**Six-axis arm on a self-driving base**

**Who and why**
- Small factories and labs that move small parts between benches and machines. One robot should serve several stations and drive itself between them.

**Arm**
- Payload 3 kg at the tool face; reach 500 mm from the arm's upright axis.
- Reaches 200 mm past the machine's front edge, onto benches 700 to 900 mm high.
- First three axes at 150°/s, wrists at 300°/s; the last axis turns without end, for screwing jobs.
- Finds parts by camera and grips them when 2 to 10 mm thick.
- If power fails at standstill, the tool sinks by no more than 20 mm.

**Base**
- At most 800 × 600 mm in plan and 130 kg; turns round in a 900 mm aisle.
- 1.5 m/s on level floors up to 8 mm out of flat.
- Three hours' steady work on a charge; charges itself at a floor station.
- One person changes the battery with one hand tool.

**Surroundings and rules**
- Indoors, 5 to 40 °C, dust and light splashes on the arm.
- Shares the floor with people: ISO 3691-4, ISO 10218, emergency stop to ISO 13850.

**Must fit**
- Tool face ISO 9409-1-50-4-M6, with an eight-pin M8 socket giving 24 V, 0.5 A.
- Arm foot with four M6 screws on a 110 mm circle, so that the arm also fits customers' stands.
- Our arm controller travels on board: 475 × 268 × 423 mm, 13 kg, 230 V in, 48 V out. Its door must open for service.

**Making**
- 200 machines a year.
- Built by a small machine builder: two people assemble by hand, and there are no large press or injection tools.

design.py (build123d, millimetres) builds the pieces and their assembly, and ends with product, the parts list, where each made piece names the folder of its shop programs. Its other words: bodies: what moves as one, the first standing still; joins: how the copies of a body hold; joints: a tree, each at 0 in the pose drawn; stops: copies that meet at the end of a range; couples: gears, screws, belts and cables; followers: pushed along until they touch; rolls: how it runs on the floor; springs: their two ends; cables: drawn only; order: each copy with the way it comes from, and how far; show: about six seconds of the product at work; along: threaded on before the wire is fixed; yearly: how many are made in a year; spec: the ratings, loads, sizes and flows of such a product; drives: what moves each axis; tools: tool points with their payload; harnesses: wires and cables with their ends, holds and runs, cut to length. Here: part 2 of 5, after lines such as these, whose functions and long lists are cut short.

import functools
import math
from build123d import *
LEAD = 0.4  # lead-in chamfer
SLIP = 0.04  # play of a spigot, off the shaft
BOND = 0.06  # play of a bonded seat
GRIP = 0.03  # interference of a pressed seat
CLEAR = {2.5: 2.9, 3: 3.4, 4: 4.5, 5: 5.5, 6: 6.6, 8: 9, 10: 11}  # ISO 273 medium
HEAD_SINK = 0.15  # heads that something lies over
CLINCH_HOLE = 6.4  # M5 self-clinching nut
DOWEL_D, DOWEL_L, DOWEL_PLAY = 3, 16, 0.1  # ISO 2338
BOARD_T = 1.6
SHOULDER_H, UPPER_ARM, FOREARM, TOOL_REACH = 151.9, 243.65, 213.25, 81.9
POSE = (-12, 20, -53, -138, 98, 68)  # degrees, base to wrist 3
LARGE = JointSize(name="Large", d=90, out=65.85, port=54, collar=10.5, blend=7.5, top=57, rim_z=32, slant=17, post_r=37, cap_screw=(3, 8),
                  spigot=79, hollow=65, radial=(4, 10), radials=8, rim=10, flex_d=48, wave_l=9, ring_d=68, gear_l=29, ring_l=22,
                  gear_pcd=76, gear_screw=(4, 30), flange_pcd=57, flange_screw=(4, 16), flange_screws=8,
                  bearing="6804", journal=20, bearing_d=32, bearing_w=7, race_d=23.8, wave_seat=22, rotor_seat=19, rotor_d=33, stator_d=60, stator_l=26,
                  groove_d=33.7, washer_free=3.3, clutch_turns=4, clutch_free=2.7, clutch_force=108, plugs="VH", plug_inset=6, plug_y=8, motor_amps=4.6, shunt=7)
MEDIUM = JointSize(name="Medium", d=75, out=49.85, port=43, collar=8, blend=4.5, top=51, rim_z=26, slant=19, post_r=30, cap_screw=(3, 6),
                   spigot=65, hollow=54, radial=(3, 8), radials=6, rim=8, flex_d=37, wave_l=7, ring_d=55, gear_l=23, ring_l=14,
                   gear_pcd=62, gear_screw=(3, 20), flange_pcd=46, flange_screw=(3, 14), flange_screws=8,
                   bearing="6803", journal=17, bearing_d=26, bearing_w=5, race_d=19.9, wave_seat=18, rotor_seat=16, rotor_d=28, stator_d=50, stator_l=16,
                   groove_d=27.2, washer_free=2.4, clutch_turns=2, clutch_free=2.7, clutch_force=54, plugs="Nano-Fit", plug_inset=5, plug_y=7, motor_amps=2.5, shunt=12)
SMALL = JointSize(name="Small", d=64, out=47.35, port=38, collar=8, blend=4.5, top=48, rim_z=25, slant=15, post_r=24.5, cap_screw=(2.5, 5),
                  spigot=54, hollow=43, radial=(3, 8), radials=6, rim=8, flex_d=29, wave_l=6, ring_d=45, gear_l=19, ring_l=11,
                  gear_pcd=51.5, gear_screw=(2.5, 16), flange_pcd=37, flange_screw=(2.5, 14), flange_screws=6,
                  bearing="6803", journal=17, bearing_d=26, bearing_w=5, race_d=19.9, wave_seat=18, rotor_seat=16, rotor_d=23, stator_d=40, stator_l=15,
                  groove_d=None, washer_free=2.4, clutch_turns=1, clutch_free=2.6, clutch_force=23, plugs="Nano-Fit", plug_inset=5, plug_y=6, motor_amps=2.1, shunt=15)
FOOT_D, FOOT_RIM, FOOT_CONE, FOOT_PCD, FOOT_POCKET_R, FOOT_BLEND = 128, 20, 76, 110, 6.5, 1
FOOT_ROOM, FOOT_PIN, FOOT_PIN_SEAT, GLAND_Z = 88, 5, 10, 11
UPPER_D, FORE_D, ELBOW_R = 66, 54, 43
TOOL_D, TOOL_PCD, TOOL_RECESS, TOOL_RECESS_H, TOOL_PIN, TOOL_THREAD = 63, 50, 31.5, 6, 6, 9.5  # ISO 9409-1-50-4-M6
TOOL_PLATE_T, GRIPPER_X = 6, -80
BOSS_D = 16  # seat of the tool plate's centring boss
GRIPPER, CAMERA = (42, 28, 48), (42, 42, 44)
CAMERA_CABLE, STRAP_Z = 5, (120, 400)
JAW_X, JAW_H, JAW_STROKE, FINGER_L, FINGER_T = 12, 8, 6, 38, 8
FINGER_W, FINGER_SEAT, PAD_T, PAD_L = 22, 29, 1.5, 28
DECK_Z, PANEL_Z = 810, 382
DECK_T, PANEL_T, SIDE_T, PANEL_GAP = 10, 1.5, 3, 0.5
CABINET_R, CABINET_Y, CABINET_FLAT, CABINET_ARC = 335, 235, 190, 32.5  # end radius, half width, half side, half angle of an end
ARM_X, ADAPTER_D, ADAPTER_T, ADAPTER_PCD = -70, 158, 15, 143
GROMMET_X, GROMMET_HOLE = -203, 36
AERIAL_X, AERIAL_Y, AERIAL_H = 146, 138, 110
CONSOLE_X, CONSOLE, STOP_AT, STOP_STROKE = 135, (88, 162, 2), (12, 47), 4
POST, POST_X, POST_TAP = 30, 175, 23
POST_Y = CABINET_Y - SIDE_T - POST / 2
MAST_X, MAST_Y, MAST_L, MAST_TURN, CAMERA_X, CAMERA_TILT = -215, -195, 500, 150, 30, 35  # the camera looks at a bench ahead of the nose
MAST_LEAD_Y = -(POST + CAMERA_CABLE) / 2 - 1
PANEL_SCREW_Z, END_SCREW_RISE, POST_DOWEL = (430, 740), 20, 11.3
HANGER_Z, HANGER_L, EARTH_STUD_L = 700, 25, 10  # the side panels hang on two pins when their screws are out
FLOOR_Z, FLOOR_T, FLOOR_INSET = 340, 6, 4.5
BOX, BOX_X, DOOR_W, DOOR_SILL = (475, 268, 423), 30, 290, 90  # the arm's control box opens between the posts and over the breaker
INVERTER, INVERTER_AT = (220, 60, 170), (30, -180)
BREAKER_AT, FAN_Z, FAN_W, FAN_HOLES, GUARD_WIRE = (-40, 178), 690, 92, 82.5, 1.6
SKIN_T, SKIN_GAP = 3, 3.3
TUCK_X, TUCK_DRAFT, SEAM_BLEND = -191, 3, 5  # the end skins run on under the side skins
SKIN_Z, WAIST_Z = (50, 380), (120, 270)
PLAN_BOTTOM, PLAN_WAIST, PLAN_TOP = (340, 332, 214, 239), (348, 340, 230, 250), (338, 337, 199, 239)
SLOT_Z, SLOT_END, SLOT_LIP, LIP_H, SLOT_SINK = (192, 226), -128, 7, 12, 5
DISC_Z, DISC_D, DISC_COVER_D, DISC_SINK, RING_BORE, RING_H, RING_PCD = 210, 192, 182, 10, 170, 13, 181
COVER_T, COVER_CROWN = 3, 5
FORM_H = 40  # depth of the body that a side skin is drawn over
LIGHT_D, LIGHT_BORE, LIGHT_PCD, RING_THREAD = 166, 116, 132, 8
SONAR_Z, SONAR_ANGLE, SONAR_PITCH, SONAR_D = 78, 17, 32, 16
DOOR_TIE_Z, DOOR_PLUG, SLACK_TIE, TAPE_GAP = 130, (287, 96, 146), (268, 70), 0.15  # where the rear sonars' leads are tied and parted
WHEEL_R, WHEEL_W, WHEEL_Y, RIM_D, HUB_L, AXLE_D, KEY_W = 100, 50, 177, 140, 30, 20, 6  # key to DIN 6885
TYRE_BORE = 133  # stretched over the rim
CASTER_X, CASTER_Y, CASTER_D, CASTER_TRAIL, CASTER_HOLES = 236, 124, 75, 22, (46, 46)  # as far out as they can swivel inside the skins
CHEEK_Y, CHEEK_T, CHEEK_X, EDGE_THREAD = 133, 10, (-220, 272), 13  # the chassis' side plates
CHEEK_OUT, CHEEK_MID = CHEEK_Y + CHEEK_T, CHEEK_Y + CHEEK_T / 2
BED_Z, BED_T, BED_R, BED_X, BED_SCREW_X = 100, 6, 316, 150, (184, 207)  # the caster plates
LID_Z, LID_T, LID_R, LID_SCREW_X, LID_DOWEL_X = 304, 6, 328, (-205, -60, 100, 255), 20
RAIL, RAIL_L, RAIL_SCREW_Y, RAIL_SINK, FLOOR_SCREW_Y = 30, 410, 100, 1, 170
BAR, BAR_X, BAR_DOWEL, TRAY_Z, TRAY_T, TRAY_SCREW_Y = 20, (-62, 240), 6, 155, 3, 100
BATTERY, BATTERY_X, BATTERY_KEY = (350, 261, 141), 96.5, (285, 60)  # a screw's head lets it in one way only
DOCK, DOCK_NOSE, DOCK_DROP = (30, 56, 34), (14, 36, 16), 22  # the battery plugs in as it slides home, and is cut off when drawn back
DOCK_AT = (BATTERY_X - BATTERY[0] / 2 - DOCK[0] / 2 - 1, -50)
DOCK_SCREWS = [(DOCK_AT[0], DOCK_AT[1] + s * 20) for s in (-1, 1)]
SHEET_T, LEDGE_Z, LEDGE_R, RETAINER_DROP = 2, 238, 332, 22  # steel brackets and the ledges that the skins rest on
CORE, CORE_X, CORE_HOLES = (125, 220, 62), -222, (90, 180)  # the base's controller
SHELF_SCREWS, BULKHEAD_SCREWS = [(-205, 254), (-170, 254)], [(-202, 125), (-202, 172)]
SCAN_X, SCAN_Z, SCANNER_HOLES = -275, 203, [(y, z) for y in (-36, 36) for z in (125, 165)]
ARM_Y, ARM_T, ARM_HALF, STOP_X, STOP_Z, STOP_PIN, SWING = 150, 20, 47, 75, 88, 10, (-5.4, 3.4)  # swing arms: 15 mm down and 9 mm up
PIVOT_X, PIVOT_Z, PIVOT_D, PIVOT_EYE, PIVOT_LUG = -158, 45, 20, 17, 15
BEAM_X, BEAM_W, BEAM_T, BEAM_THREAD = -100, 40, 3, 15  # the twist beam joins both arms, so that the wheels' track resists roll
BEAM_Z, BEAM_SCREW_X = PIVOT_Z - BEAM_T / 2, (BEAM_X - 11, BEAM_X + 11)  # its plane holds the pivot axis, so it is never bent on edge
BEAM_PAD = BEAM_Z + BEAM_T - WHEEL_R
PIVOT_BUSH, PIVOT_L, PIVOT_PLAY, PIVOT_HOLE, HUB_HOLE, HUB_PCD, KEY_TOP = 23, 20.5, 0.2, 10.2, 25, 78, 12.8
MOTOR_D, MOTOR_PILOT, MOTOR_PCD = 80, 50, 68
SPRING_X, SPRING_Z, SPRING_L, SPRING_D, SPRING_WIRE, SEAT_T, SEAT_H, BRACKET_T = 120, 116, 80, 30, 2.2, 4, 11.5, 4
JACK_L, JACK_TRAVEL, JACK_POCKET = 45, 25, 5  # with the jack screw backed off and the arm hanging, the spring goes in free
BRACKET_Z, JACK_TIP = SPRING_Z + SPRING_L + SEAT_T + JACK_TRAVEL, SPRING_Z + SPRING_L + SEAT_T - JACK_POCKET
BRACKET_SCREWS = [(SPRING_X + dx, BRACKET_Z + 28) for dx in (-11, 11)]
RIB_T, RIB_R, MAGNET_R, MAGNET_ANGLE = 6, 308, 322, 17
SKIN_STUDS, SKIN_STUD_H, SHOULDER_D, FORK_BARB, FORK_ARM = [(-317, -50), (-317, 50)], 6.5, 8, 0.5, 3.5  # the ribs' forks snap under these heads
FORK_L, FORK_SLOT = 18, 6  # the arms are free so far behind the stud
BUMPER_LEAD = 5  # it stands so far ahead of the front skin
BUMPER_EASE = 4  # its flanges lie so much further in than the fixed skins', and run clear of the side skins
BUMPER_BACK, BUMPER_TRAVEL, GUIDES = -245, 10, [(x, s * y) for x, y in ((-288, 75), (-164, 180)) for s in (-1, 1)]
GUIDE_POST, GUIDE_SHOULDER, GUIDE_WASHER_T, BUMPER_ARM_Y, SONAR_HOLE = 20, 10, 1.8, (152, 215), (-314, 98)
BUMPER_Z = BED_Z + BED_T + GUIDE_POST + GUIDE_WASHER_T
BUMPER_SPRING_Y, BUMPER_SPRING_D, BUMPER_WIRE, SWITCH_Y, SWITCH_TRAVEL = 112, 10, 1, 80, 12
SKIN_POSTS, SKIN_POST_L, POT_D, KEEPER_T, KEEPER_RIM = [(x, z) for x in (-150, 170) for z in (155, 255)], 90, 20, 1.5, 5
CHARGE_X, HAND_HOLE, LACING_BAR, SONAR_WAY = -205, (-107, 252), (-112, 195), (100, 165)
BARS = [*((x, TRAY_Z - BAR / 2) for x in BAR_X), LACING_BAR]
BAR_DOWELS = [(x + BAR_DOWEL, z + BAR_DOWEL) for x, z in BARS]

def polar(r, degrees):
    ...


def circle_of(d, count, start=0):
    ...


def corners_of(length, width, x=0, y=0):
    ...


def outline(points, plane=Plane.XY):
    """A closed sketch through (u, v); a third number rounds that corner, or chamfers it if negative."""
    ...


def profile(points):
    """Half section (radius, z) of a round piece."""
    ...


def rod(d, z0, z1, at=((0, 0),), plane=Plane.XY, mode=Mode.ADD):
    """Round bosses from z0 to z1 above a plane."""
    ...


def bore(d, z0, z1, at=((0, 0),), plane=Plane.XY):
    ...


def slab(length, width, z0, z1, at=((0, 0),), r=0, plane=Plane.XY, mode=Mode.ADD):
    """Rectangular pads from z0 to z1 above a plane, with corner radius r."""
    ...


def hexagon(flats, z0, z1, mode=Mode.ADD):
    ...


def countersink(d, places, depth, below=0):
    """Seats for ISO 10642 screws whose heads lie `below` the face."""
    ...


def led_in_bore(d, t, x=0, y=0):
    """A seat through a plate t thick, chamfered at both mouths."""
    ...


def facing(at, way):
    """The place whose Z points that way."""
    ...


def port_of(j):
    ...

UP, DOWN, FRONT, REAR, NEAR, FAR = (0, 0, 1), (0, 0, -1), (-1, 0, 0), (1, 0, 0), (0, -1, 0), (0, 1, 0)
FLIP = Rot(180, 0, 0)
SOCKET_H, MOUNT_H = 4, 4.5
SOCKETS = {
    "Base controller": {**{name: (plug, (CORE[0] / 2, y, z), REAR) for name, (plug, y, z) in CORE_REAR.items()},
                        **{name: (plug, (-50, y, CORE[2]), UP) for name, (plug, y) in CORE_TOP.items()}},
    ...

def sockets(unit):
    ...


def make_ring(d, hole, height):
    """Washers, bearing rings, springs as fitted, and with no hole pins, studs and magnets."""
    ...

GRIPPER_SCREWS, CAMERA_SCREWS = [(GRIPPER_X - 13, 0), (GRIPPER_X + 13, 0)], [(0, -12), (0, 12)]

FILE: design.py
def make_tool_plate():
    left, right = GRIPPER_X - GRIPPER[0] / 2, 34
    half = [(left, 14, 4), (-45, 14, 10), (-24, 29, 10), (24, 29, 10), (right, 19, 4)]
    with BuildPart() as plate:
        extrude(outline([(x, -y, r) for x, y, r in half] + half[::-1]), amount=TOOL_PLATE_T, dir=UP)
        bore(CLEAR[6], 0, TOOL_PLATE_T, circle_of(TOOL_PCD, 4, 45))
        bore(TOOL_PIN - GRIP, 0, TOOL_PLATE_T, [(-TOOL_PCD / 2, 0)])
        bore(CLEAR[4], 0, TOOL_PLATE_T, GRIPPER_SCREWS)
        bore(BOSS_D, 0, TOOL_PLATE_T)
    return plate.part


def make_centring_boss():  # for the ISO 9409-1 recess
    seat, pilot = (BOSS_D + 0.05) / 2, (TOOL_RECESS - SLIP) / 2
    with BuildPart() as boss:
        revolve(profile([(5, -5), (seat, -5, -LEAD), (seat, 0), (pilot, 0), (pilot, 4, -LEAD), (5, 4)]), Axis.Z)
    return boss.part


def make_gripper():
    with BuildPart() as gripper:
        slab(*GRIPPER[:2], -GRIPPER[2], 0, r=3)
        slab(2 * JAW_X + 10, 20.1, -GRIPPER[2], 6 - GRIPPER[2], mode=Mode.SUBTRACT)
        bore(4, -8, 0, [(x - GRIPPER_X, y) for x, y in GRIPPER_SCREWS])
    return gripper.part


FINGER_SCREWS = [(0, -7), (0, 7)]


def make_jaw():
    """Its rack runs beside the other jaw's."""
    rack = 2 * JAW_X + 10 - JAW_STROKE
    with BuildPart() as jaw:
        slab(10, 20, 0, JAW_H - 0.7)
        slab(10, 9.4, 0, JAW_H + 1, [(0, 5.3)])
        slab(rack, 9.4, JAW_H, JAW_H + 5.95, [(rack / 2 - 5, 5.3)])
        bore(3, 0, 7, FINGER_SCREWS)
    return jaw.part


def make_finger():
    with BuildPart() as finger:
        slab(FINGER_T, FINGER_W, -FINGER_L, 0)
        with Locations(*[Pos(x, y, -FINGER_L) * FLIP for x, y in FINGER_SCREWS]):
            CounterBoreHole(CLEAR[3] / 2, 3, FINGER_L - FINGER_SEAT)
    return finger.part


def make_finger_pad():
    with BuildPart() as pad:
        slab(PAD_L, FINGER_W, 0, PAD_T, r=2)
    return pad.part


def make_cable_strap():
    eye = [(0, MAST_LEAD_Y)]
    with BuildPart() as strap:
        slab(POST + 1.6, POST + 1.6, -1.25, 1.25)
        rod(CAMERA_CABLE + 1.6, -1.25, 1.25, eye)
        slab(POST, POST, -1.25, 1.25, mode=Mode.SUBTRACT)
        bore(CAMERA_CABLE, -1.25, 1.25, eye)
    return strap.part


def make_camera():
    with BuildPart() as camera:
        slab(*CAMERA[:2], -CAMERA[2], 0)
        fillet(camera.edges(), 4)
        rod(26, -CAMERA[2] - 5, -CAMERA[2])
        bore(20, -CAMERA[2] - 5, -CAMERA[2] - 3)
        rod(12, CAMERA[0] / 2, CAMERA[0] / 2 + 14, [(0, -18)], Plane.YZ)
        bore(4, -8, 0, CAMERA_SCREWS)
    return camera.part


# ================================================================ cabinet
POSTS = corners_of(2 * POST_X, 2 * POST_Y)
POST_L = DECK_Z - DECK_T - FLOOR_Z - FLOOR_T
BOX_SCREWS = corners_of(200, BOX[1] + 22, BOX_X - 10)[1::2] + corners_of(330, BOX[1] + 22, BOX_X + 10)[::2]
INVERTER_SCREWS = [(INVERTER_AT[0] + s * (INVERTER[0] / 2 + 9), INVERTER_AT[1]) for s in (-1, 1)]
DIN_SCREWS = [(BREAKER_AT[0], BREAKER_AT[1] + s * 28) for s in (-1, 1)]
CONSOLE_SCREWS = corners_of(CONSOLE[0] - 10, CONSOLE[1] - 10)
FAN_SCREWS, POST_DOWELS = corners_of(FAN_HOLES, FAN_HOLES), [(x + POST_DOWEL, y + POST_DOWEL) for x, y in POSTS]
EARTH_SCREWS = [(-215, -195), (215, 195), (-135, -205), (30, 210), (-225, 160)]  # for the end panels, the side panels and the control box
RISER, WINDOW = (-268, 0), (56, 220)  # the window for the cables between base and cabinet


def cabinet_plan(inset):
    """Flat sides, four chamfers and two arched ends."""
    x, y = polar(CABINET_R, CABINET_ARC)
    with BuildSketch() as plan:
        with BuildLine():
            for s in (-1, 1):
                ThreePointArc((s * x, -y), (s * CABINET_R, 0), (s * x, y))
                Polyline((-x, s * y), (-CABINET_FLAT, s * CABINET_Y), (CABINET_FLAT, s * CABINET_Y), (x, s * y))
        make_face()
        if inset:
            offset(amount=-inset, kind=Kind.INTERSECTION)
    return plan.sketch


def make_end_panel():
    high = DECK_Z - PANEL_Z
    with BuildPart() as panel:
        with BuildSketch() as section:
            add(cabinet_plan(0))
            split(bisect_by=Plane.YZ.offset(CABINET_FLAT))
            fillet(section.vertices(), 2 * PANEL_T)
            offset(amount=-PANEL_T, mode=Mode.SUBTRACT)
            with Locations((CABINET_FLAT, 0)):
                Rectangle(10, 2 * POST_Y - POST + 4, mode=Mode.SUBTRACT)  # leaves two flanges for the posts
        extrude(amount=high)
        with BuildSketch(Plane((CABINET_FLAT, 0, high))):  # the flanges end under the deck
            Rectangle(2 * PANEL_T + 1, 2 * CABINET_Y)
            with Locations(*[Pos(0, s * CABINET_Y) * Rot(0, 0, -s * 31) for s in (-1, 1)]):
                Rectangle(12, 20)
        extrude(amount=-DECK_T - 1, mode=Mode.SUBTRACT)
        bore(CLINCH_HOLE, CABINET_FLAT, CABINET_FLAT + PANEL_T, [(s * POST_Y, z + END_SCREW_RISE - PANEL_Z) for s in (-1, 1) for z in PANEL_SCREW_Z], Plane.YZ)
    return panel.part


PANEL_HOLES = [(s * POST_X, z - PANEL_Z) for s in (-1, 1) for z in PANEL_SCREW_Z]


def make_side_panel():
    high = DECK_Z - PANEL_Z
    with BuildPart() as panel:
        slab(2 * (CABINET_FLAT - PANEL_GAP), high, 0, SIDE_T, [(0, high / 2)], 1)
        countersink(4, [(x, y, SIDE_T) for x, y in PANEL_HOLES], SIDE_T)  # flush screws with white heads
    return panel.part


def make_service_panel():
    with BuildPart() as panel:
        add(make_side_panel())
        bore(CLEAR[4], 0, SIDE_T, corners_of(FAN_HOLES, FAN_HOLES, 0, FAN_Z - PANEL_Z))
        with BuildSketch():  # air out at the fan, in below
            with Locations((0, FAN_Z - PANEL_Z), (0, 80)):
                with GridLocations(0, 9, 1, 8):
                    SlotOverall(68, 5)
            SlotOverall(60, 20)  # finger notch
        extrude(amount=SIDE_T, mode=Mode.SUBTRACT)
    return panel.part


def make_deck():
    with BuildPart() as deck:
        extrude(cabinet_plan(PANEL_T + PANEL_GAP), amount=DECK_T, dir=UP)
        slab(2 * CABINET_R, 2 * (CABINET_Y - SIDE_T - PANEL_GAP), 0, DECK_T, mode=Mode.INTERSECT)
        countersink(8, [(x, y, DECK_T) for x, y in POSTS], DECK_T)
        bore(6, 0, DECK_T, [(ARM_X + x, y) for x, y in circle_of(ADAPTER_PCD, 6, 30)])
        bore(GROMMET_HOLE, 0, DECK_T, [(GROMMET_X, 0)])
        bore(10, 0, DECK_T, [(AERIAL_X, s * AERIAL_Y) for s in (-1, 1)])
        bore(CLEAR[8], 0, DECK_T, [(MAST_X, MAST_Y)])
        slab(CONSOLE[0] - 18, CONSOLE[1] - 18, 0, DECK_T, [(CONSOLE_X, 0)], 5, mode=Mode.SUBTRACT)
        bore(3, 0, DECK_T, [(CONSOLE_X + x, y) for x, y in CONSOLE_SCREWS])
    return deck.part


def make_adapter():
    with BuildPart() as adapter:
        revolve(profile([(FOOT_ROOM / 2, 0), (ADAPTER_D / 2, 0), (ADAPTER_D / 2, ADAPTER_T, -1), (FOOT_ROOM / 2, ADAPTER_T)]), Axis.Z)
        with Locations(*[(x, y, ADAPTER_T) for x, y in circle_of(ADAPTER_PCD, 6, 30)]):
            CounterBoreHole(CLEAR[6] / 2, 5.5, 6)
        bore(6, 0, ADAPTER_T, circle_of(FOOT_PCD, 4, 45))
        with Locations(*[(x, y, ADAPTER_T) for x, y in circle_of(FOOT_PCD, 2, 90)]):
            CounterSinkHole((FOOT_PIN - GRIP) / 2, FOOT_PIN / 2 + LEAD, FOOT_PIN_SEAT, 90)
    return adapter.part


def post_section():
    """One quarter of the 30 x 30 slot 8 profile, four times."""
    h = POST / 2
    side = [(h - 1, -h), (h, 1 - h), (h, -4), (h - 2.2, -4), (h - 2.2, -8), (9.6, -8), (6, -4.4)]
    side += [(x, -y) for x, y in side[:1:-1]]
    return [(x * c - y * s, x * s + y * c) for c, s in ((1, 0), (0, 1), (-1, 0), (0, -1)) for x, y in side]


def make_post():
    with BuildPart() as post:
        extrude(outline(post_section()), amount=POST_L, dir=UP)
        bore(6.8, 0, POST_L)
        bore(8, 0, POST_TAP)
        bore(8, POST_L - POST_TAP, POST_L)
        bore(CLEAR[5], -POST, POST, [(0, z + END_SCREW_RISE - FLOOR_Z - FLOOR_T) for z in PANEL_SCREW_Z], Plane.YZ)
        bore(CLEAR[5], -POST, POST, [(0, HANGER_Z - FLOOR_Z - FLOOR_T)], Plane.XZ)
        bore(DOWEL_D + DOWEL_PLAY, 0, DOWEL_L - FLOOR_T + 1, [(POST_DOWEL, POST_DOWEL)])
    return post.part


def make_camera_mast():
    with BuildPart() as mast:
        extrude(outline(post_section()), amount=MAST_L, dir=UP)
        bore(6.8, 0, MAST_L)
        bore(8, 0, POST_TAP)
        bore(8, MAST_L - POST_TAP, MAST_L)
    return mast.part


# The camera's seat under the bracket, from the middle of the mast's head
CAMERA_SEAT = Pos(POST / 2 + 3, 0, 0) * Rot(0, -CAMERA_TILT, 0) * Pos(CAMERA_X, 0, 0) * Rot(0, 0, -90)


def make_camera_bracket():
    """Its front leg is bent up, so that the camera under it looks forward and down."""
    t, bend = BRACKET_T, POST / 2 + 3
    (along, rise), (back, lift) = polar(CAMERA_X + 22, CAMERA_TILT), polar(t, 90 + CAMERA_TILT)
    with BuildPart() as bracket:
        extrude(outline([(-POST / 2, 0), (bend, 0, 2 * t), (bend + along, rise), (bend + along + back, rise + lift),
                         (bend - t * math.tan(math.radians(CAMERA_TILT / 2)), t, t), (-POST / 2, t)], Plane.XZ), amount=18, both=True)
        bore(CLEAR[8], 0, t)
        bore(CLEAR[4], 0, t, CAMERA_SCREWS, Plane(CAMERA_SEAT))
    return bracket.part


def make_slot_nut():
    with BuildPart() as nut:
        slab(14, 16, -4, 0)
        slab(7.8, 16, 0, 1.5)
        bore(4, -4, 1.5)
    return nut.part


def make_cabinet_floor():
    with BuildPart() as floor:
        extrude(cabinet_plan(FLOOR_INSET), amount=FLOOR_T, dir=UP)
        bore(CLEAR[8], 0, FLOOR_T, POSTS + corners_of(2 * POST_X, 2 * FLOOR_SCREW_Y))
        bore(6, 0, FLOOR_T, BOX_SCREWS)
        bore(5, 0, FLOOR_T, [*INVERTER_SCREWS, *DIN_SCREWS, *EARTH_SCREWS])
        bore(DOWEL_D - GRIP, 0, FLOOR_T, POST_DOWELS)
        slab(*WINDOW, 0, FLOOR_T, [RISER], 10, mode=Mode.SUBTRACT)
    return floor.part


def make_grommet():
    r = GROMMET_HOLE / 2
    with BuildPart() as grommet:
        revolve(profile([(r - 3, -2, 1), (r + 2, -2), (r + 2, 0), (r, 0), (r, DECK_T), (r + 5, DECK_T), (r + 5, DECK_T + 3, 2), (r - 3, DECK_T + 3, 2)]), Axis.Z)
    return grommet.part


def make_aerial():
    with BuildPart() as aerial:
        revolve(profile([(0, -DECK_T - 2), (5, -DECK_T - 2), (5, 0), (6, 0), (6, 4), (4.5, 6), (4.5, 28), (4, 30), (3, AERIAL_H, 2.5), (0, AERIAL_H)]), Axis.Z)
    return aerial.part


def make_console():
    with BuildPart() as console:
        slab(*CONSOLE[:2], 0, CONSOLE[2], r=5)
        slab(CONSOLE[0] - 19 - SOCKET_H, CONSOLE[1] - 19, -30, 0, [(SOCKET_H / 2, 0)], 5)
        slab(52, 70, 1, CONSOLE[2], [(8, -28)], mode=Mode.SUBTRACT)
        rod(13, CONSOLE[2], CONSOLE[2] + 3, [(-30, y) for y in (-55, -28, -1)])  # on, off, brake release
        rod(26, CONSOLE[2], 10, [STOP_AT])
        bore(14.1, -8, 10, [STOP_AT])
        bore(17, -8, STOP_STROKE - 5, [STOP_AT])
        bore(CLEAR[3], 0, CONSOLE[2], CONSOLE_SCREWS)
        sockets("Operator panel")
    return console.part


def make_screen():
    with BuildPart() as screen:
        slab(52, 70, 1, CONSOLE[2], [(8, -28)])
    return screen.part


def make_stop_button():
    under = 10 + STOP_STROKE
    with BuildPart() as button:
        revolve(profile([(0, STOP_STROKE - 8), (8.3, STOP_STROKE - 8), (8.3, STOP_STROKE - 5), (7, STOP_STROKE - 5), (7, under), (15, under), (15, under + 12, 6), (0, under + 12)]), Axis.Z)
    return button.part


def make_control_box():
    with BuildPart() as box:
        slab(BOX[0], BOX[1] - 12, 0, BOX[2], [(0, -6)], 6)
        slab(DOOR_W, 12, DOOR_SILL, BOX[2] - 8, [(-BOX_X, BOX[1] / 2 - 6)])  # door
        ears = [(x - BOX_X, y) for x, y in BOX_SCREWS]
        slab(24, 44, 0, 3, [(x, y - math.copysign(12, y)) for x, y in ears], 3)
        bore(CLEAR[6], 0, 3, ears)
        slab(110, 110, BOX[0] / 2, BOX[0] / 2 + 5, [(0, 300)], 6, Plane.YZ)  # filter
        sockets("Control box")
    return box.part


def make_inverter():
    with BuildPart() as inverter:
        slab(*INVERTER[:2], 0, INVERTER[2], r=4)
        slab(INVERTER[0] + 34, 30, 0, 3, r=3)
        bore(CLEAR[5], 0, 3, [(x - INVERTER_AT[0], 0) for x, _ in INVERTER_SCREWS])
        slab(INVERTER[0], 5, INVERTER[2] - 8, INVERTER[2], [(0, y) for y in range(-20, 21, 10)], mode=Mode.SUBTRACT)
    return inverter.part


def make_din_rail():
    """EN 60715 top hat, 35 x 7.5."""
    half = [(13.5, 0), (13.5, 6.5), (17.5, 6.5), (17.5, 7.5), (12.5, 7.5), (12.5, 1)]
    with BuildPart() as rail:
        extrude(outline(half + [(-x, z) for x, z in half[::-1]], Plane.XZ), amount=36, both=True)
        bore(CLEAR[5], 0, 1, [(0, y - BREAKER_AT[1]) for _, y in DIN_SCREWS])
    return rail.part


def make_breaker():
    half = [(17.55, 7.5), (17.55, 6.45), (17, 6.45), (18, 3), (42, 3), (42, 50), (22.5, 50), (22.5, 72), (4, 72), (4, 80)]
    with BuildPart() as breaker:
        extrude(outline(half + [(-x, z) for x, z in half[::-1]], Plane.XZ), amount=18, both=True)
    return breaker.part


def make_fan():
    with BuildPart() as fan:
        slab(FAN_W, FAN_W, 0, 25, r=5)
        bore(FAN_W - 6, 0, 25)
        rod(34, 2, 25)
        with BuildSketch(Plane.XY.offset(21)):
            with PolarLocations(30, 4, 45):
                Rectangle(30, 5)
        extrude(amount=4)
        bore(4, 0, 25, FAN_SCREWS)
    return fan.part


def make_fan_guard():
    with BuildPart() as guard:
        with BuildSketch():
            for r in range(45, 9, -7):
                Circle(r)
                Circle(r - GUARD_WIRE, mode=Mode.SUBTRACT)
            for angle in (45, 135):
                Rectangle(FAN_HOLES * math.sqrt(2), 2 * GUARD_WIRE, angle)
            with Locations(*FAN_SCREWS):
                Circle(4.2)
        extrude(amount=GUARD_WIRE)
        bore(CLEAR[4], 0, GUARD_WIRE, FAN_SCREWS)
    return guard.part


def make_edge_trim():
    with BuildPart() as trim:
        slab(*WINDOW, 0, FLOOR_T, r=10)
        for z in (-1.2, FLOOR_T):
            slab(WINDOW[0] + 10, WINDOW[1] + 10, z, z + 1.2, r=15)
        slab(WINDOW[0] - 3, WINDOW[1] - 3, -1.2, FLOOR_T + 1.2, r=8.5, mode=Mode.SUBTRACT)
    return trim.part


# ================================================================ skins
def plan_at(z):
    """The skins stand upright at the waist and tuck in above and below it."""
    k = z > WAIST_Z[0]
    share = max((z - WAIST_Z[k]) / (SKIN_Z[k] - WAIST_Z[k]), 0) ** 2
    return [a + (b - a) * share for a, b in zip(PLAN_WAIST, (PLAN_BOTTOM, PLAN_TOP)[k])]


def end_curve(z, inset=0, beyond=0):
    """The front skin's plan at height z, from the near seam round the nose to the far one."""
    nose, corner, seam, half = plan_at(z)
    edge = half - SKIN_T - SKIN_GAP
    side = [polar((3 * nose + corner) / 4, CABINET_ARC / 2), polar(corner, CABINET_ARC), (seam, edge)]
    curve = Edge.make_spline([Vector(-x, y, z) for x, y in [*((x, -y) for x, y in side[::-1]), (nose, 0), *side]])
    points = [curve @ (k / 12) + (curve % (k / 12)).cross(Vector(UP)) * inset for k in range(13)]
    for k, end in ((0, 0), (-1, 1)):
        way = curve % end
        points[k] += way * ((math.copysign(edge + beyond, points[k].Y) - points[k].Y) / way.Y)
    return points


def tucked(p, x):
    """Where the flange from the seam at p reaches x."""
    return Vector(x, p.Y + math.copysign((x - p.X) * math.tan(math.radians(TUCK_DRAFT)), p.Y), p.Z)


def wall_inset(z, sink):
    """How far the inner face lies in at height z, where the skin may lean."""
    slope = 2 * math.sqrt(sink * SLOT_SINK) / LIP_H + abs(plan_at(z + 0.01)[3] - plan_at(z - 0.01)[3]) / 0.02
    return sink + SKIN_T * math.hypot(1, round(slope, 3))


def plan_spline(points):
    return Edge.make_spline(points, parameters=[k / 12 for k in range(13)])


def skin_line(points, x, blend):
    """The edges along a plan's points, blended into a flange at each seam that runs back to x."""
    ends = [tucked(points[k], x) for k in (0, -1)]
    curve = plan_spline(points)
    curve = curve.trim(blend / curve.length, 1 - blend / curve.length)
    edges = [curve]
    for k, end in enumerate(ends):
        start = tucked(points[-k], points[-k].X + blend)
        edges += [Edge.make_bezier(curve @ k, points[-k], start), Edge.make_line(start, end)]
    return edges, ends


def end_section(z, sink, ease):
    inset = wall_inset(z, sink)
    outer, outer_ends = skin_line(end_curve(z, sink, -sink - ease), TUCK_X, SEAM_BLEND + 1)
    inner, inner_ends = skin_line(end_curve(z, inset, -inset - ease), TUCK_X, SEAM_BLEND)
    return Face(Wire([*outer, *inner, *map(Edge.make_line, outer_ends, inner_ends)]))


def steps(z0, z1):
    return [(z0 + (z1 - z0) * k / 3, 0) for k in range(4)]


# Each course is lofted through its rows of (height, how far it sinks toward the slot)
LOWER_TUCK, UPPER_TUCK = steps(SKIN_Z[0], WAIST_Z[0]), steps(WAIST_Z[1], SKIN_Z[1])
LOWER_LIP = [(SLOT_Z[0] - LIP_H * (1 - k / 2), SLOT_SINK * k * k / 4) for k in range(3)]
UPPER_LIP = [(sum(SLOT_Z) - z, sink) for z, sink in LOWER_LIP[::-1]]
BUMPER_COURSES = [LOWER_TUCK, [LOWER_TUCK[-1], LOWER_LIP[0]], LOWER_LIP]
FRONT_COURSES = [UPPER_LIP, [UPPER_LIP[-1], UPPER_TUCK[0]], UPPER_TUCK]
REAR_COURSES = [LOWER_TUCK, [LOWER_TUCK[-1], UPPER_TUCK[0]], UPPER_TUCK]


def lead_ties():
    """Inside an end skin over its sonars, Z inward; a mount's foam tape takes up the wall's curve."""
    wall = plan_spline(end_curve(DOOR_TIE_Z, SKIN_T + TAPE_GAP, -SKIN_T))
    return [facing(wall @ share, (wall % share).cross(Vector(UP))) for share in (0.32, 0.68)]


def sonar_places():
    """The two pairs of an end, on the skin's face, Z outward."""
    nose, corner = plan_at(SONAR_Z)[:2]
    return [Rot(0, 0, 180 + s * SONAR_ANGLE) * Pos((3 * nose + corner) / 4, 0, SONAR_Z) * Rot(0, 0, s * 2) * Plane.YZ.location for s in (1, -1)]


SONAR_EYES = [(-SONAR_PITCH / 2, 0), (SONAR_PITCH / 2, 0)]


def end_skin(courses, sonars, ease=0):
    with BuildPart() as skin:
        for rows in courses:
            loft([end_section(*row, ease) for row in rows])
        for place in sonar_places() if sonars else []:
            bore(SONAR_D + 0.25, -10, 5, SONAR_EYES, Plane(place))
    return skin.part


def make_bumper():
    return end_skin(BUMPER_COURSES, True, BUMPER_EASE)


def make_front_skin():
    return end_skin(FRONT_COURSES, False)


def make_rear_skin():  # the battery door
    return end_skin(REAR_COURSES, True)


def flank_curve(pick, plane, back, beyond=0):
    """A sketch between a line at `back` and one size of the plans, over the skins' height and so far beyond."""
    z0, z1 = SKIN_Z[0] - beyond, SKIN_Z[1] + beyond
    low, waist, high = pick(plan_at(z0)), pick(PLAN_WAIST), pick(plan_at(z1))
    with BuildSketch(plane) as sketch:
        with BuildLine():
            Bezier((low, z0), (waist, (z0 + WAIST_Z[0]) / 2), (waist, WAIST_Z[0]))
            Line((waist, WAIST_Z[0]), (waist, WAIST_Z[1]))
            Bezier((waist, WAIST_Z[1]), (waist, (z1 + WAIST_Z[1]) / 2), (high, z1))
            Polyline((high, z1), (back, z1), (back, z0), (low, z0))
        make_face()
    return sketch.sketch


def flank_shape():
    """A side skin seen from the side: bowed seams, and the end of the scanner's slot."""
    with BuildSketch(Plane.XZ) as shape:
        add(flank_curve(lambda plan: plan[2], Plane.XY, 0))
        mirror(about=Plane.YZ)
        with Locations((SLOT_END - 100, sum(SLOT_Z) / 2)):
            RectangleRounded(200, SLOT_Z[1] - SLOT_Z[0] - 2, 6, mode=Mode.SUBTRACT)
    return shape.sketch


def flank_form(inset, beyond=0):
    """All that lies behind the far flank's outer face (inset 0) or inner face, with the disc's recess and the slot's channel."""
    y, reach, ease = PLAN_WAIST[3] - inset, PLAN_WAIST[2] + 15, 0.35 * inset
    disc = Plane((0, y, DISC_Z), x_dir=FRONT, z_dir=FAR)
    with BuildPart() as form:
        extrude(flank_curve(lambda plan: plan[3] - inset, Plane.YZ, y - FORM_H, beyond), amount=reach + inset, both=True)
        channel = [(y, SLOT_Z[0] - SLOT_LIP - ease), (y - SLOT_SINK, SLOT_Z[0] - ease), (y - SLOT_SINK, SLOT_Z[1] + ease), (y, SLOT_Z[1] + SLOT_LIP + ease)]
        for k, inward in ((0, 1), (3, 2)):  # the flanks run out past the face
            channel[k] = tuple(2 * a - b for a, b in zip(channel[k], channel[inward]))
        extrude(outline(channel, Plane.YZ), amount=reach + inset, dir=FRONT, mode=Mode.SUBTRACT)
        r = DISC_D / 2 + 1 + 0.45 * inset
        revolve(outline([(0, DISC_SINK), (0, -DISC_SINK), (r, -DISC_SINK), (r + 18, DISC_SINK)], Plane(disc.location * Plane.XZ.location)), Axis(disc.location), mode=Mode.SUBTRACT)
    return form.part


LIGHT_LEAD = (0, 30)  # where the light's lead passes the skin, from the disc's middle


@functools.cache
def make_right_skin():
    disc = Plane((0, 0, DISC_Z), x_dir=FRONT, z_dir=FAR)
    with BuildPart() as skin:
        add(flank_form(0))
        add(flank_form(SKIN_T), mode=Mode.SUBTRACT)
        extrude(flank_shape(), amount=2 * PLAN_WAIST[3], dir=FAR, mode=Mode.INTERSECT)
        bore(CLEAR[3], 0, PLAN_WAIST[3], circle_of(RING_PCD, 3, 90) + circle_of(LIGHT_PCD, 3, 30), disc)
        bore(16, 0, PLAN_WAIST[3], [LIGHT_LEAD], disc)
    return skin.part


def make_left_skin():
    with BuildPart() as skin:
        mirror(make_right_skin(), about=Plane.XZ)
    return skin.part


def make_light_ring():
    with BuildPart() as ring:
        revolve(profile([(RING_BORE / 2, 0), (DISC_D / 2, 0), (DISC_D / 2, RING_H, -2), (DISC_COVER_D / 2 + 0.1, RING_H),
                         (DISC_COVER_D / 2 + 0.1, RING_H - 2), (RING_BORE / 2, RING_H - 2)]), Axis.Z)
        bore(3, 0, RING_THREAD, circle_of(RING_PCD, 3, 90))
    return ring.part


def make_light_board():
    with BuildPart() as board:
        rod(LIGHT_D, 0, BOARD_T)
        bore(LIGHT_BORE, 0, BOARD_T)
        bore(3.2, 0, BOARD_T, circle_of(LIGHT_PCD, 3, 30))
    return board.part


def cover_form(lift, r):
    """The dome under the disc's cover, out to radius r."""
    with BuildSketch(Plane.XZ) as section:
        with BuildLine():
            edge = COVER_CROWN * (1 - (2 * r / RING_BORE) ** 2)
            TangentArc((0, COVER_CROWN + lift), (r, edge + lift), tangent=(1, 0))
            Polyline((r, edge + lift), (r, -12), (0, -12), (0, COVER_CROWN + lift))
        make_face()
    return section.sketch


def make_disc_cover():
    with BuildPart() as cover:
        revolve(cover_form(COVER_T, DISC_COVER_D / 2), Axis.Z)
        revolve(cover_form(0, DISC_COVER_D / 2 + 10), Axis.Z, mode=Mode.SUBTRACT)
        split(bisect_by=Plane.XY)
    return cover.part


def rib_plan(half, ahead=0, ease=0):
    """The room inside the waist of an end skin that stands so far ahead, out to y = half."""
    points = [Vector(p.X - ahead, p.Y) for p in end_curve(WAIST_Z[0], SKIN_T + 0.1, -SKIN_T - ease)]
    with BuildSketch() as plan:
        with BuildLine():
            add(plan_spline(points))
            Line(points[-1], points[0])
        make_face()
        with Locations((BUMPER_BACK - 100, 0)):
            Rectangle(200, 2 * half, mode=Mode.INTERSECT)
    return plan.sketch


MAGNETS = [polar(MAGNET_R, 180 + k * MAGNET_ANGLE) for k in (-1, 0, 1)]


def make_skin_rib():
    seat, throat = SHOULDER_D + 0.3, SHOULDER_D / 2 - FORK_BARB
    with BuildPart() as rib:
        extrude(rib_plan(200), amount=RIB_T, dir=UP)
        bore(2 * RIB_R, 0, RIB_T)
        bore(10.2, 0, RIB_T, MAGNETS)
        bore(seat, 0, RIB_T, SKIN_STUDS)
        for x, y in SKIN_STUDS:  # a fork: a tapering way in between two sprung arms
            side = [(0, throat), (3, throat), (18, throat + 2)]
            extrude(outline([(x + u, y - v) for u, v in side] + [(x + u, y + v) for u, v in side[::-1]]), amount=RIB_T, dir=UP, mode=Mode.SUBTRACT)
            with BuildSketch():  # a slit between the arms, and one outside each
                with Locations((x, y)), GridLocations(0, (seat + FORK_SLOT) / 2 + FORK_ARM, 1, 3):
                    SlotOverall(2 * FORK_L, FORK_SLOT)
                    Rectangle(2 * FORK_L, FORK_SLOT, align=(Align.MIN, Align.CENTER))
            extrude(amount=RIB_T, mode=Mode.SUBTRACT)
    return rib.part


def make_bumper_plate():
    (inner, outer), tail = BUMPER_ARM_Y, GUIDES[-1][0] + 14
    with BuildPart() as plate:
        extrude(rib_plan(outer, BUMPER_LEAD, BUMPER_EASE), amount=RIB_T, dir=UP)
        for s in (-1, 1):  # two arms reach back to the rear guides
            extrude(outline([(BUMPER_BACK, s * (inner - 20)), (BUMPER_BACK + 10, s * inner, 10), (tail, s * inner, 8), (tail, s * outer, 8), (BUMPER_BACK, s * outer)]),
                    amount=RIB_T, dir=UP)
        with BuildSketch():
            with Locations((SCAN_X + 25, 0)):
                SlotCenterToCenter(50 + 2 * BUMPER_TRAVEL, 108)
            for pair, width in ((GUIDES[:2], 12), (GUIDES[2:], 9.2)):  # the wide slots let it slew when a corner is struck
                with Locations(*[(x - BUMPER_TRAVEL / 2, y) for x, y in pair]):
                    RectangleRounded(SHOULDER_D + BUMPER_TRAVEL, width, SHOULDER_D / 2)
        extrude(amount=RIB_T, mode=Mode.SUBTRACT)
        bore(16, 0, RIB_T, [(SONAR_HOLE[0], s * SONAR_HOLE[1]) for s in (-1, 1)])
        slab(8, 4.5, 0, RIB_T, [(BUMPER_BACK, s * BUMPER_SPRING_Y) for s in (-1, 1)])  # tongues in the springs
    return plate.part


def make_keeper():  # a cup that seats on the pot magnet
    r, top = POT_D / 2 + 0.5, KEEPER_T + KEEPER_RIM
    with BuildPart() as keeper:
        revolve(profile([(0, 0), (r + 3, 0), (r + 3, top), (r, top, -1.5), (r, KEEPER_T), (0, KEEPER_T)]), Axis.Z)
    return keeper.part

def make_pot_magnet():
    with BuildPart() as magnet:
        rod(POT_D, 0, PLAN_WAIST[3] - SKIN_T - KEEPER_T - CHEEK_OUT - SKIN_POST_L)
        rod(5, -8, 0)
    return magnet.part


def make_sonar():
    with BuildPart() as sonar:
        slab(SONAR_PITCH + 20, 20, -16, -6, r=3)
        rod(SONAR_D, -6, 1, SONAR_EYES)
        bore(SONAR_D - 3, 0, 1, SONAR_EYES)
    return sonar.part


# ================================================================ chassis
def make_cheek():
    front, rear = CHEEK_X
    sill = BED_Z + BED_T
    edge = [(front, sill), (5 - BED_X, sill, 4), (5 - BED_X, BED_Z - 6, 5), (PIVOT_X - PIVOT_LUG, PIVOT_Z + 10, 20),
            (PIVOT_X - PIVOT_LUG, PIVOT_Z - PIVOT_LUG, 14), (PIVOT_X + PIVOT_LUG, PIVOT_Z - PIVOT_LUG, 14), (PIVOT_X + 45, 72, 20),
            (-49, 72, 5), (-49, 158, 40), (49, 158, 40), (49, 72, 5), (100, 72, 10), (140, sill, 10),
            (rear, sill), (rear, LID_Z), (front, LID_Z), (front, SLOT_Z[1], 3), (-185, SLOT_Z[1], 5), (-185, SLOT_Z[0], 5), (front, SLOT_Z[0], 3)]
    with BuildPart() as cheek:
        extrude(outline(edge), amount=CHEEK_T, dir=UP)
        slab(130, 70, 0, CHEEK_T, [(10, 235)], 15, mode=Mode.SUBTRACT)
        slab(70, 80, 0, CHEEK_T, [HAND_HOLE], 10, mode=Mode.SUBTRACT)  # to the controller's plugs
        bore(10.1, 0, CHEEK_T, [(PIVOT_X, PIVOT_Z)])
        led_in_bore(STOP_PIN - GRIP, CHEEK_T, STOP_X, STOP_Z)
        bore(DOWEL_D - GRIP, 0, CHEEK_T, BAR_DOWELS)
        bore(DOWEL_D - GRIP, -LID_Z, DOWEL_L - LID_T - LID_Z, [(LID_DOWEL_X, CHEEK_T / 2)], Plane.XZ)
        bore(CLEAR[5], 0, CHEEK_T, SHELF_SCREWS + BULKHEAD_SCREWS)
        bore(CLEAR[6], 0, CHEEK_T, BARS)
        bore(6, 0, CHEEK_T, BRACKET_SCREWS)
        bore(5, 0, CHEEK_T, SKIN_POSTS)
        bore(5, -LID_Z, EDGE_THREAD - LID_Z, [(x, CHEEK_T / 2) for x in LID_SCREW_X], Plane.XZ)
        bore(5, -sill - EDGE_THREAD, -sill, [(s * x, CHEEK_T / 2) for x in BED_SCREW_X for s in (-1, 1)], Plane.XZ)
        bore(5, rear - EDGE_THREAD, rear, [(LEDGE_Z - RETAINER_DROP, CHEEK_T / 2)], Plane.YZ)
    return cheek.part


CASTER_SCREWS = [p for s in (-1, 1) for p in corners_of(*CASTER_HOLES, -CASTER_X, s * CASTER_Y)]
BED_SCREWS = [(-x, s * CHEEK_MID) for x in BED_SCREW_X for s in (-1, 1)]
CHARGE_SCREWS = [(CHARGE_X + 15, s * 22) for s in (-1, 1)]


def make_caster_plate():
    with BuildPart() as plate:
        with BuildSketch() as plan:
            Circle(BED_R)
            with Locations((-BED_X - 100, 0)):
                Rectangle(200, 380, mode=Mode.INTERSECT)
            with Locations((CHEEK_X[0] - 58, 0)):
                Rectangle(120, 110, mode=Mode.SUBTRACT)  # the scanner hangs here
            fillet(plan.vertices(), 4)
        extrude(amount=BED_T)
        bore(6, 0, BED_T, CASTER_SCREWS + GUIDES)
        bore(CLEAR[5], 0, BED_T, CHARGE_SCREWS)
        countersink(5, [Pos(x, y) * FLIP for x, y in BED_SCREWS], BED_T, HEAD_SINK)
    return plate.part


LID_SCREWS = [(x, s * CHEEK_MID) for x in LID_SCREW_X for s in (-1, 1)]
LID_DOWELS = [(LID_DOWEL_X, s * CHEEK_MID) for s in (-1, 1)]


def make_top_plate():
    with BuildPart() as plate:
        with BuildSketch() as plan:
            Circle(LID_R)
            Rectangle(2 * CABINET_R, 440, mode=Mode.INTERSECT)
            fillet(plan.vertices(), 30)
        extrude(amount=LID_T)
        slab(*WINDOW, 0, LID_T, [RISER], 10, mode=Mode.SUBTRACT)
        bore(CLEAR[5], 0, LID_T, LID_SCREWS + DOCK_SCREWS)
        bore(CLEAR[DOWEL_D], 0, LID_T, LID_DOWELS)
        bore(6, 0, LID_T, corners_of(2 * POST_X, 2 * RAIL_SCREW_Y))
    return plate.part


def make_load_rail():
    with BuildPart() as rail:
        slab(RAIL, RAIL_L, 0, RAIL)
        countersink(6, [(0, s * RAIL_SCREW_Y, RAIL) for s in (-1, 1)], RAIL, RAIL_SINK)
        bore(8, 0, RAIL, [(0, s * FLOOR_SCREW_Y) for s in (-1, 1)])
    return rail.part


def make_cross_bar():
    with BuildPart() as bar:
        Box(BAR, 2 * CHEEK_Y, BAR)
        bore(6, CHEEK_Y - EDGE_THREAD, CHEEK_Y, plane=Plane.XZ)
        bore(6, -CHEEK_Y, EDGE_THREAD - CHEEK_Y, plane=Plane.XZ)
        for start in (-CHEEK_Y, CHEEK_Y - DOWEL_L / 2):
            bore(DOWEL_D + DOWEL_PLAY, start, start + DOWEL_L / 2, [(BAR_DOWEL, BAR_DOWEL)], Plane.XZ)
        bore(3, 1, BAR / 2, [(0, s * TRAY_SCREW_Y) for s in (-1, 1)])
    return bar.part


def angle_section(u, v, along, up, t, plane):
    """A bent angle with its outer corner at (u, v), and legs of signed lengths; the inner radius is one thickness."""
    a, b = math.copysign(t, along), math.copysign(t, up)
    return outline([(u, v, 2 * t), (u + along, v), (u + along, v + b), (u + a, v + b, t), (u + a, v + up), (u, v + up)], plane)


def channel_section(half, high, t, plane):
    side = [(half, 0, 2 * t), (half, high, 0), (half - t, high, 0), (half - t, t, t)]
    return outline(side + [(-u, v, r) for u, v, r in side[::-1]], plane)


TRAY_SCREWS = [(x, s * TRAY_SCREW_Y) for x in BAR_X for s in (-1, 1)]


def make_battery_tray():
    lip = BATTERY_X - BATTERY[0] / 2 - TRAY_T - 0.5
    with BuildPart() as tray:
        extrude(angle_section(lip, 0, LEDGE_R - lip + 1, 24, TRAY_T, Plane.XZ), amount=CHEEK_Y - 1, both=True)
        rod(2 * LEDGE_R, 0, 24, mode=Mode.INTERSECT)
        countersink(3, [(x, y, TRAY_T) for x, y in TRAY_SCREWS], TRAY_T)
        bore(5, 0, TRAY_T, [BATTERY_KEY])
    return tray.part


def make_battery_retainer():
    with BuildPart() as retainer:
        extrude(angle_section(CHEEK_X[1], 0, LEDGE_R - CHEEK_X[1] + 1, -34, SHEET_T, Plane.XZ), amount=CHEEK_OUT + 5, both=True)
        rod(2 * LEDGE_R, -34, 0, mode=Mode.INTERSECT)
        bore(CLEAR[5], CHEEK_X[1], CHEEK_X[1] + SHEET_T, [(s * CHEEK_MID, -RETAINER_DROP) for s in (-1, 1)], Plane.YZ)
        bore(CLINCH_HOLE, -SHEET_T, 0, [(-x, y) for x, y in SKIN_STUDS])
    return retainer.part


def make_shelf():
    back = CORE_X + CORE[0] / 2 + 2
    with BuildPart() as shelf:
        extrude(channel_section(CHEEK_Y, 30, SHEET_T, Plane.YZ.offset(CHEEK_X[0])), amount=back - CHEEK_X[0], dir=REAR)
        with BuildSketch():
            Circle(LEDGE_R)
            with Locations((CHEEK_X[0] - 75, 0)):
                Rectangle(150, 2 * CHEEK_Y - 16, mode=Mode.INTERSECT)
        extrude(amount=SHEET_T)
        bore(CLEAR[5], 0, SHEET_T, corners_of(*CORE_HOLES, CORE_X))
        bore(CLINCH_HOLE, -CHEEK_Y, CHEEK_Y, [(x, z - LEDGE_Z + SHEET_T) for x, z in SHELF_SCREWS], Plane.XZ)
        bore(CLINCH_HOLE, 0, SHEET_T, SKIN_STUDS)
    return shelf.part


BUMPER_MID = BUMPER_Z + RIB_T / 2


def make_bulkhead():
    low, high = BED_Z + BED_T + 4, SLOT_Z[0] - 4
    with BuildPart() as bulkhead:
        extrude(channel_section(CHEEK_Y, 30, SHEET_T, Plane((0, 0, low), x_dir=NEAR, z_dir=UP)), amount=high - low, dir=UP)
        bore(CLEAR[5], 0, SHEET_T, SCANNER_HOLES, Plane.YZ)
        bore(26, 0, SHEET_T, [SOCKETS["Laser scanner"]["lead"][1][1:]], Plane.YZ)
        bore(20, 0, SHEET_T, [(s * SONAR_WAY[0], SONAR_WAY[1]) for s in (-1, 1)], Plane.YZ)
        bore(12.2, 0, SHEET_T, [(s * SWITCH_Y, BUMPER_MID) for s in (-1, 1)], Plane.YZ)
        bore(5, 0, SHEET_T, [(s * BUMPER_SPRING_Y, BUMPER_MID) for s in (-1, 1)], Plane.YZ)
        bore(CLINCH_HOLE, -CHEEK_Y, CHEEK_Y, [(x - CHEEK_X[0], z) for x, z in BULKHEAD_SCREWS], Plane.XZ)
    return bulkhead.part


def make_swing_arm():
    """Its origin is on the axle."""
    tail, pivot, stop = SPRING_Z - SEAT_T - WHEEL_R, PIVOT_Z - WHEEL_R, Vector(STOP_X - PIVOT_X, STOP_Z - PIVOT_Z)
    with BuildPart() as arm:
        extrude(outline([(PIVOT_X - PIVOT_EYE, pivot - PIVOT_EYE, 16), (PIVOT_X + 10, pivot - PIVOT_EYE, 16), (PIVOT_X + 28, BEAM_PAD, 8),
                         (BEAM_X + BEAM_W / 2 + 5, BEAM_PAD, 20), (-34, -ARM_HALF, 20), (34, -ARM_HALF, 30), (STOP_X + 16, -42, 12), (SPRING_X + 18, -8, 6), (SPRING_X + 18, tail, 2),
                         (SPRING_X - 22, tail, 10), (34, ARM_HALF, 30), (-24, ARM_HALF, 40), (PIVOT_X - PIVOT_EYE, pivot + 11, 16)]), amount=ARM_T, dir=UP)
        led_in_bore(MOTOR_PILOT, ARM_T)
        led_in_bore(PIVOT_BUSH, ARM_T, PIVOT_X, pivot)
        bore(CLEAR[6], 0, ARM_T, circle_of(MOTOR_PCD, 4, 45))
        with BuildSketch(Plane((PIVOT_X, pivot, 0), x_dir=stop, z_dir=UP)):  # the stop pin's slot ends the travel both ways
            play = math.degrees(0.5 / stop.length)
            with BuildLine(mode=Mode.PRIVATE):
                path = CenterArc((0, 0), stop.length, play - SWING[1], SWING[1] - SWING[0] - 2 * play)
            SlotArc(path, STOP_PIN + 1)
        extrude(amount=ARM_T, mode=Mode.SUBTRACT)
        bore(4, -tail, 8 - tail, [(SPRING_X, ARM_T / 2)], Plane.XZ)
        bore(6, -BEAM_PAD - BEAM_THREAD, -BEAM_PAD, [(x, ARM_T / 2) for x in BEAM_SCREW_X], Plane.XZ)
    return arm.part


BEAM_SCREWS = [(x, s * (ARM_Y + ARM_T / 2)) for s in (-1, 1) for x in BEAM_SCREW_X]


def make_twist_beam():
    with BuildPart() as beam:
        slab(BEAM_W, 2 * (ARM_Y + ARM_T), 0, BEAM_T, [(BEAM_X, 0)], 4)
        bore(CLEAR[6], 0, BEAM_T, BEAM_SCREWS)
    return beam.part


def make_pivot_sleeve():
    collar, end, r = ARM_Y - 2 - CHEEK_OUT, ARM_Y + PIVOT_L + PIVOT_PLAY - CHEEK_OUT, (PIVOT_D - BOND) / 2
    with BuildPart() as sleeve:
        revolve(profile([(PIVOT_HOLE / 2, 0), (15, 0, -LEAD), (15, collar), (r, collar), (r, end, -LEAD), (PIVOT_HOLE / 2, end)]), Axis.Z)
    return sleeve.part


def make_spring_seat():
    r = SPRING_D / 2 - SPRING_WIRE - 0.5
    with BuildPart() as seat:
        revolve(profile([(CLEAR[4] / 2, 0), (SPRING_D / 2, 0), (SPRING_D / 2, SEAT_T), (r, SEAT_T), (r - 1, SEAT_H), (CLEAR[4] / 2, SEAT_H)]), Axis.Z)
        bore(8.1, 0, JACK_POCKET)  # for the jack screw's tip
    return seat.part


def make_wheel_spring():
    return make_ring(SPRING_D, SPRING_D - 2 * SPRING_WIRE, SPRING_L)


def make_bumper_spring():
    return make_ring(BUMPER_SPRING_D, BUMPER_SPRING_D - 2 * BUMPER_WIRE, CHEEK_X[0] - BUMPER_BACK)


def make_spring_bracket():
    reach = ARM_Y + ARM_T / 2 - CHEEK_OUT
    with BuildPart() as bracket:
        extrude(angle_section(0, 0, reach + 18, 40, BRACKET_T, Plane.YZ), amount=21, both=True)
        bore(8, 0, BRACKET_T, [(0, reach)])
        bore(CLEAR[6], -BRACKET_T, 0, [(x - SPRING_X, z - BRACKET_Z) for x, z in BRACKET_SCREWS], Plane.XZ)
    return bracket.part


def make_wheel_hub():
    r = RIM_D / 2
    with BuildPart() as hub:
        revolve(profile([(AXLE_D / 2, 0, -LEAD), (r + 4, 0), (r + 4, 2), (r, 2), (r, WHEEL_W, -1), (r - 6, WHEEL_W), (r - 8, HUB_L, 4), (AXLE_D / 2, HUB_L)]), Axis.Z)
        bore(HUB_HOLE, 0, HUB_L, circle_of(HUB_PCD, 6, 30))
        slab(KEY_TOP, KEY_W, 0, HUB_L, [(KEY_TOP / 2, 0)], mode=Mode.SUBTRACT)
    return hub.part


def make_tyre():
    lip = RIM_D / 2 + 4.5
    with BuildPart() as tyre:
        revolve(profile([(TYRE_BORE / 2, 2), (lip, 2), (lip, 0), (WHEEL_R, 0, 12), (WHEEL_R, WHEEL_W, 12), (TYRE_BORE / 2, WHEEL_W)]), Axis.Z)
    return tyre.part


def make_wheel_motor():
    """From its flange inward: planetary gear, motor, brake, encoder."""
    r = MOTOR_D / 2
    with BuildPart() as motor:
        revolve(profile([(0, -142), (24, -142, 3), (24, -128), (32, -128, 2), (32, -108), (r - 2, -108, 2), (r - 2, -48), (r, -48), (r, 0),
                         ((MOTOR_PILOT - SLIP) / 2, 0), ((MOTOR_PILOT - SLIP) / 2, 18, -1), (12.55, 18), (12.55, -20), (0, -20)]), Axis.Z)
        bore(6, -13, 0, circle_of(MOTOR_PCD, 4, 45))
    return motor.part


def make_wheel_shaft():
    seat = WHEEL_Y - ARM_Y
    end = seat + HUB_L - 1
    with BuildPart() as shaft:
        rod(25, -19.9, seat)
        rod(AXLE_D - SLIP, seat, end)
        slab(6, KEY_W - SLIP, seat + 2, end - 2, [(AXLE_D / 2 - 0.5, 0)])
        bore(8, end - 19, end)
    return shaft.part


def make_caster_top():
    with BuildPart() as top:
        slab(CASTER_HOLES[0] + 14, CASTER_HOLES[1] + 14, -3, 0, r=6)
        rod(42, -11, -3)
        bore(12.1, -11, -3)
        bore(CLEAR[6], -3, 0, corners_of(*CASTER_HOLES))
    return top.part


def make_caster_fork():
    axle = CASTER_D / 2 - BED_Z
    with BuildPart() as fork:
        extrude(outline([(-18, -14), (20, -14), (CASTER_TRAIL + 11, axle - 9, 8), (CASTER_TRAIL - 8, axle - 9, 8)], Plane.XZ), amount=16, both=True)
        slab(120, 27, -BED_Z, -18, mode=Mode.SUBTRACT)
        rod(42, -15, -11.05)
        rod(12, -11.05, -3.1)
        rod(8, -18, 18, [(CASTER_TRAIL, axle)], Plane.XZ)
    return fork.part


def make_caster_wheel():
    with BuildPart() as wheel:
        revolve(profile([(4.05, -13), (CASTER_D / 2, -13, 7), (CASTER_D / 2, 13, 7), (4.05, 13)]), Axis.Z)
    return wheel.part


def make_battery():
    with BuildPart() as battery:
        slab(*BATTERY[:2], 0, BATTERY[2])
        fillet(battery.edges(), 5)
        slab(110, 26, BATTERY[0] / 2 - 20, BATTERY[0] / 2, [(0, 110)], 8, Plane.YZ, Mode.SUBTRACT)  # grip
        slab(BATTERY[0], 16, 0, 7, [(0, BATTERY_KEY[1])], mode=Mode.SUBTRACT)  # keyway
        slab(DOCK_NOSE[1] + 1, DOCK_NOSE[2] + 1, -BATTERY[0] / 2, DOCK_NOSE[0] - BATTERY[0] / 2, [(DOCK_AT[1], LID_Z - DOCK_DROP - TRAY_Z - TRAY_T)], 3, Plane.YZ, Mode.SUBTRACT)
    return battery.part


def make_battery_dock():
    """It hangs under the top plate; its nose floats in its housing."""
    with BuildPart() as dock:
        slab(*DOCK[:2], -DOCK[2], 0, r=3)
        slab(*DOCK_NOSE[1:], DOCK[0] / 2, DOCK[0] / 2 + DOCK_NOSE[0], [(0, -DOCK_DROP)], 4, Plane.YZ)
        chamfer(dock.faces().sort_by(Axis.X)[-1].edges(), 3)
        bore(5, -10, 0, [(0, y - DOCK_AT[1]) for _, y in DOCK_SCREWS])
    return dock.part


def make_base_controller():
    with BuildPart() as core:
        slab(*CORE[:2], 0, CORE[2], r=3)
        slab(5, CORE[1], CORE[2] - 5, CORE[2], [(x, 0) for x in range(-10, 51, 10)], mode=Mode.SUBTRACT)
        bore(5, 0, 10, corners_of(*CORE_HOLES))
        sockets("Base controller")
    return core.part


def make_scanner():
    """Its origin is on the floor under the mirror."""
    back = CHEEK_X[0] - SCAN_X
    with BuildPart() as scanner:
        extrude(outline([(-50, -51, 48), (back, -51, 3), (back, 51, 3), (-50, 51, 48)], Plane.XY.offset(SCAN_Z - 116)), amount=96, dir=UP)
        revolve(profile([(0, SCAN_Z - 20), (36, SCAN_Z - 20), (45, SCAN_Z + 16), (47, SCAN_Z + 16), (47, SCAN_Z + 26, 3), (0, SCAN_Z + 26)]), Axis.Z)
        bore(5, back - 10, back, SCANNER_HOLES, Plane.YZ)
        sockets("Laser scanner")
    return scanner.part


def make_charge_contacts():
    with BuildPart() as block:
        slab(60, 64, -44, 0, [(15, 0)], 5)
        slab(44, 18, -48, -44, [(15, s * 17) for s in (-1, 1)], 3)
        bore(5, -12, 0, [(x - CHARGE_X, y) for x, y in CHARGE_SCREWS])
    return block.part


def make_lead_grommet():
    with BuildPart() as grommet:
        revolve(profile([(8, -2, 1), (12, -2), (12, 0), (10, 0), (10, SHEET_T), (12, SHEET_T), (12, SHEET_T + 2), (8, SHEET_T + 2, 1)]), Axis.Z)
    return grommet.part


def make_tie_mount():
    """The cable lies along X."""
    with BuildPart() as mount:
        slab(19, 19, 0, 1.5, r=2)
        slab(9, 6, 1.5, MOUNT_H)
        slab(5, 6, 1.5, 3.2, mode=Mode.SUBTRACT)
    return mount.part


def make_bumper_switch():
    """Z points from the panel's rear face through the panel toward the bumper."""
    with BuildPart() as switch:
        slab(18, 18, -26, 0, r=2)
        rod(12, 0, 12)
        bore(6.1, -4, 12)
        bore(9, -7 - SWITCH_TRAVEL, -4)
    return switch.part


def make_switch_plunger():
    with BuildPart() as plunger:
        rod(6, -4, CHEEK_X[0] + SHEET_T - BUMPER_BACK)
        rod(8.8, -7, -4)
    return plunger.part


def make_switch_nut():
    with BuildPart() as nut:
        hexagon(15, 0, 3)
        bore(12, 0, 3)
    return nut.part


def make_shoulder_screw(d, thread_l, shoulder, head):
    with BuildPart() as screw:
        rod(d, -thread_l, 0)
        rod(SHOULDER_D, 0, shoulder)
        rod(13, shoulder, shoulder + head)
        hexagon(4, shoulder + 0.4 * head, shoulder + head, Mode.SUBTRACT)
    return screw.part


# ================================================================ places
FOOT_AT = Pos(ARM_X, 0, DECK_Z + ADAPTER_T)
J1 = FOOT_AT * Pos(0, 0, SHOULDER_H) * Rot(0, 0, POSE[0])
J2 = J1 * port_of(LARGE) * Pos(0, 0, LARGE.out) * Rot(0, 0, 180 + POSE[1])
J3 = J2 * Pos(UPPER_ARM, 0, 0) * Rot(0, 0, 180)
ELBOW_AT = J3 * Pos(0, 0, -MEDIUM.out - ELBOW_R) * Rot(0, 0, 180 + POSE[2])
J4 = ELBOW_AT * Pos(FOREARM, 0, 0) * Rot(0, 180, 0)
NEXT_WRIST = Pos(0, 0, -SMALL.out - SMALL.port) * Rot(0, -90, 0)
J5 = J4 * Rot(0, 0, POSE[3]) * NEXT_WRIST
J6 = J5 * Rot(0, 0, POSE[4]) * NEXT_WRIST
HOUSINGS = [J1, J2, J3, J4, J5, J6]
OUTPUTS = [at * Rot(0, 0, turn) for at, turn in zip(HOUSINGS, (-POSE[0], -POSE[1], *POSE[2:]))]
TOOL_AT = OUTPUTS[5] * Pos(0, 0, -SMALL.out)
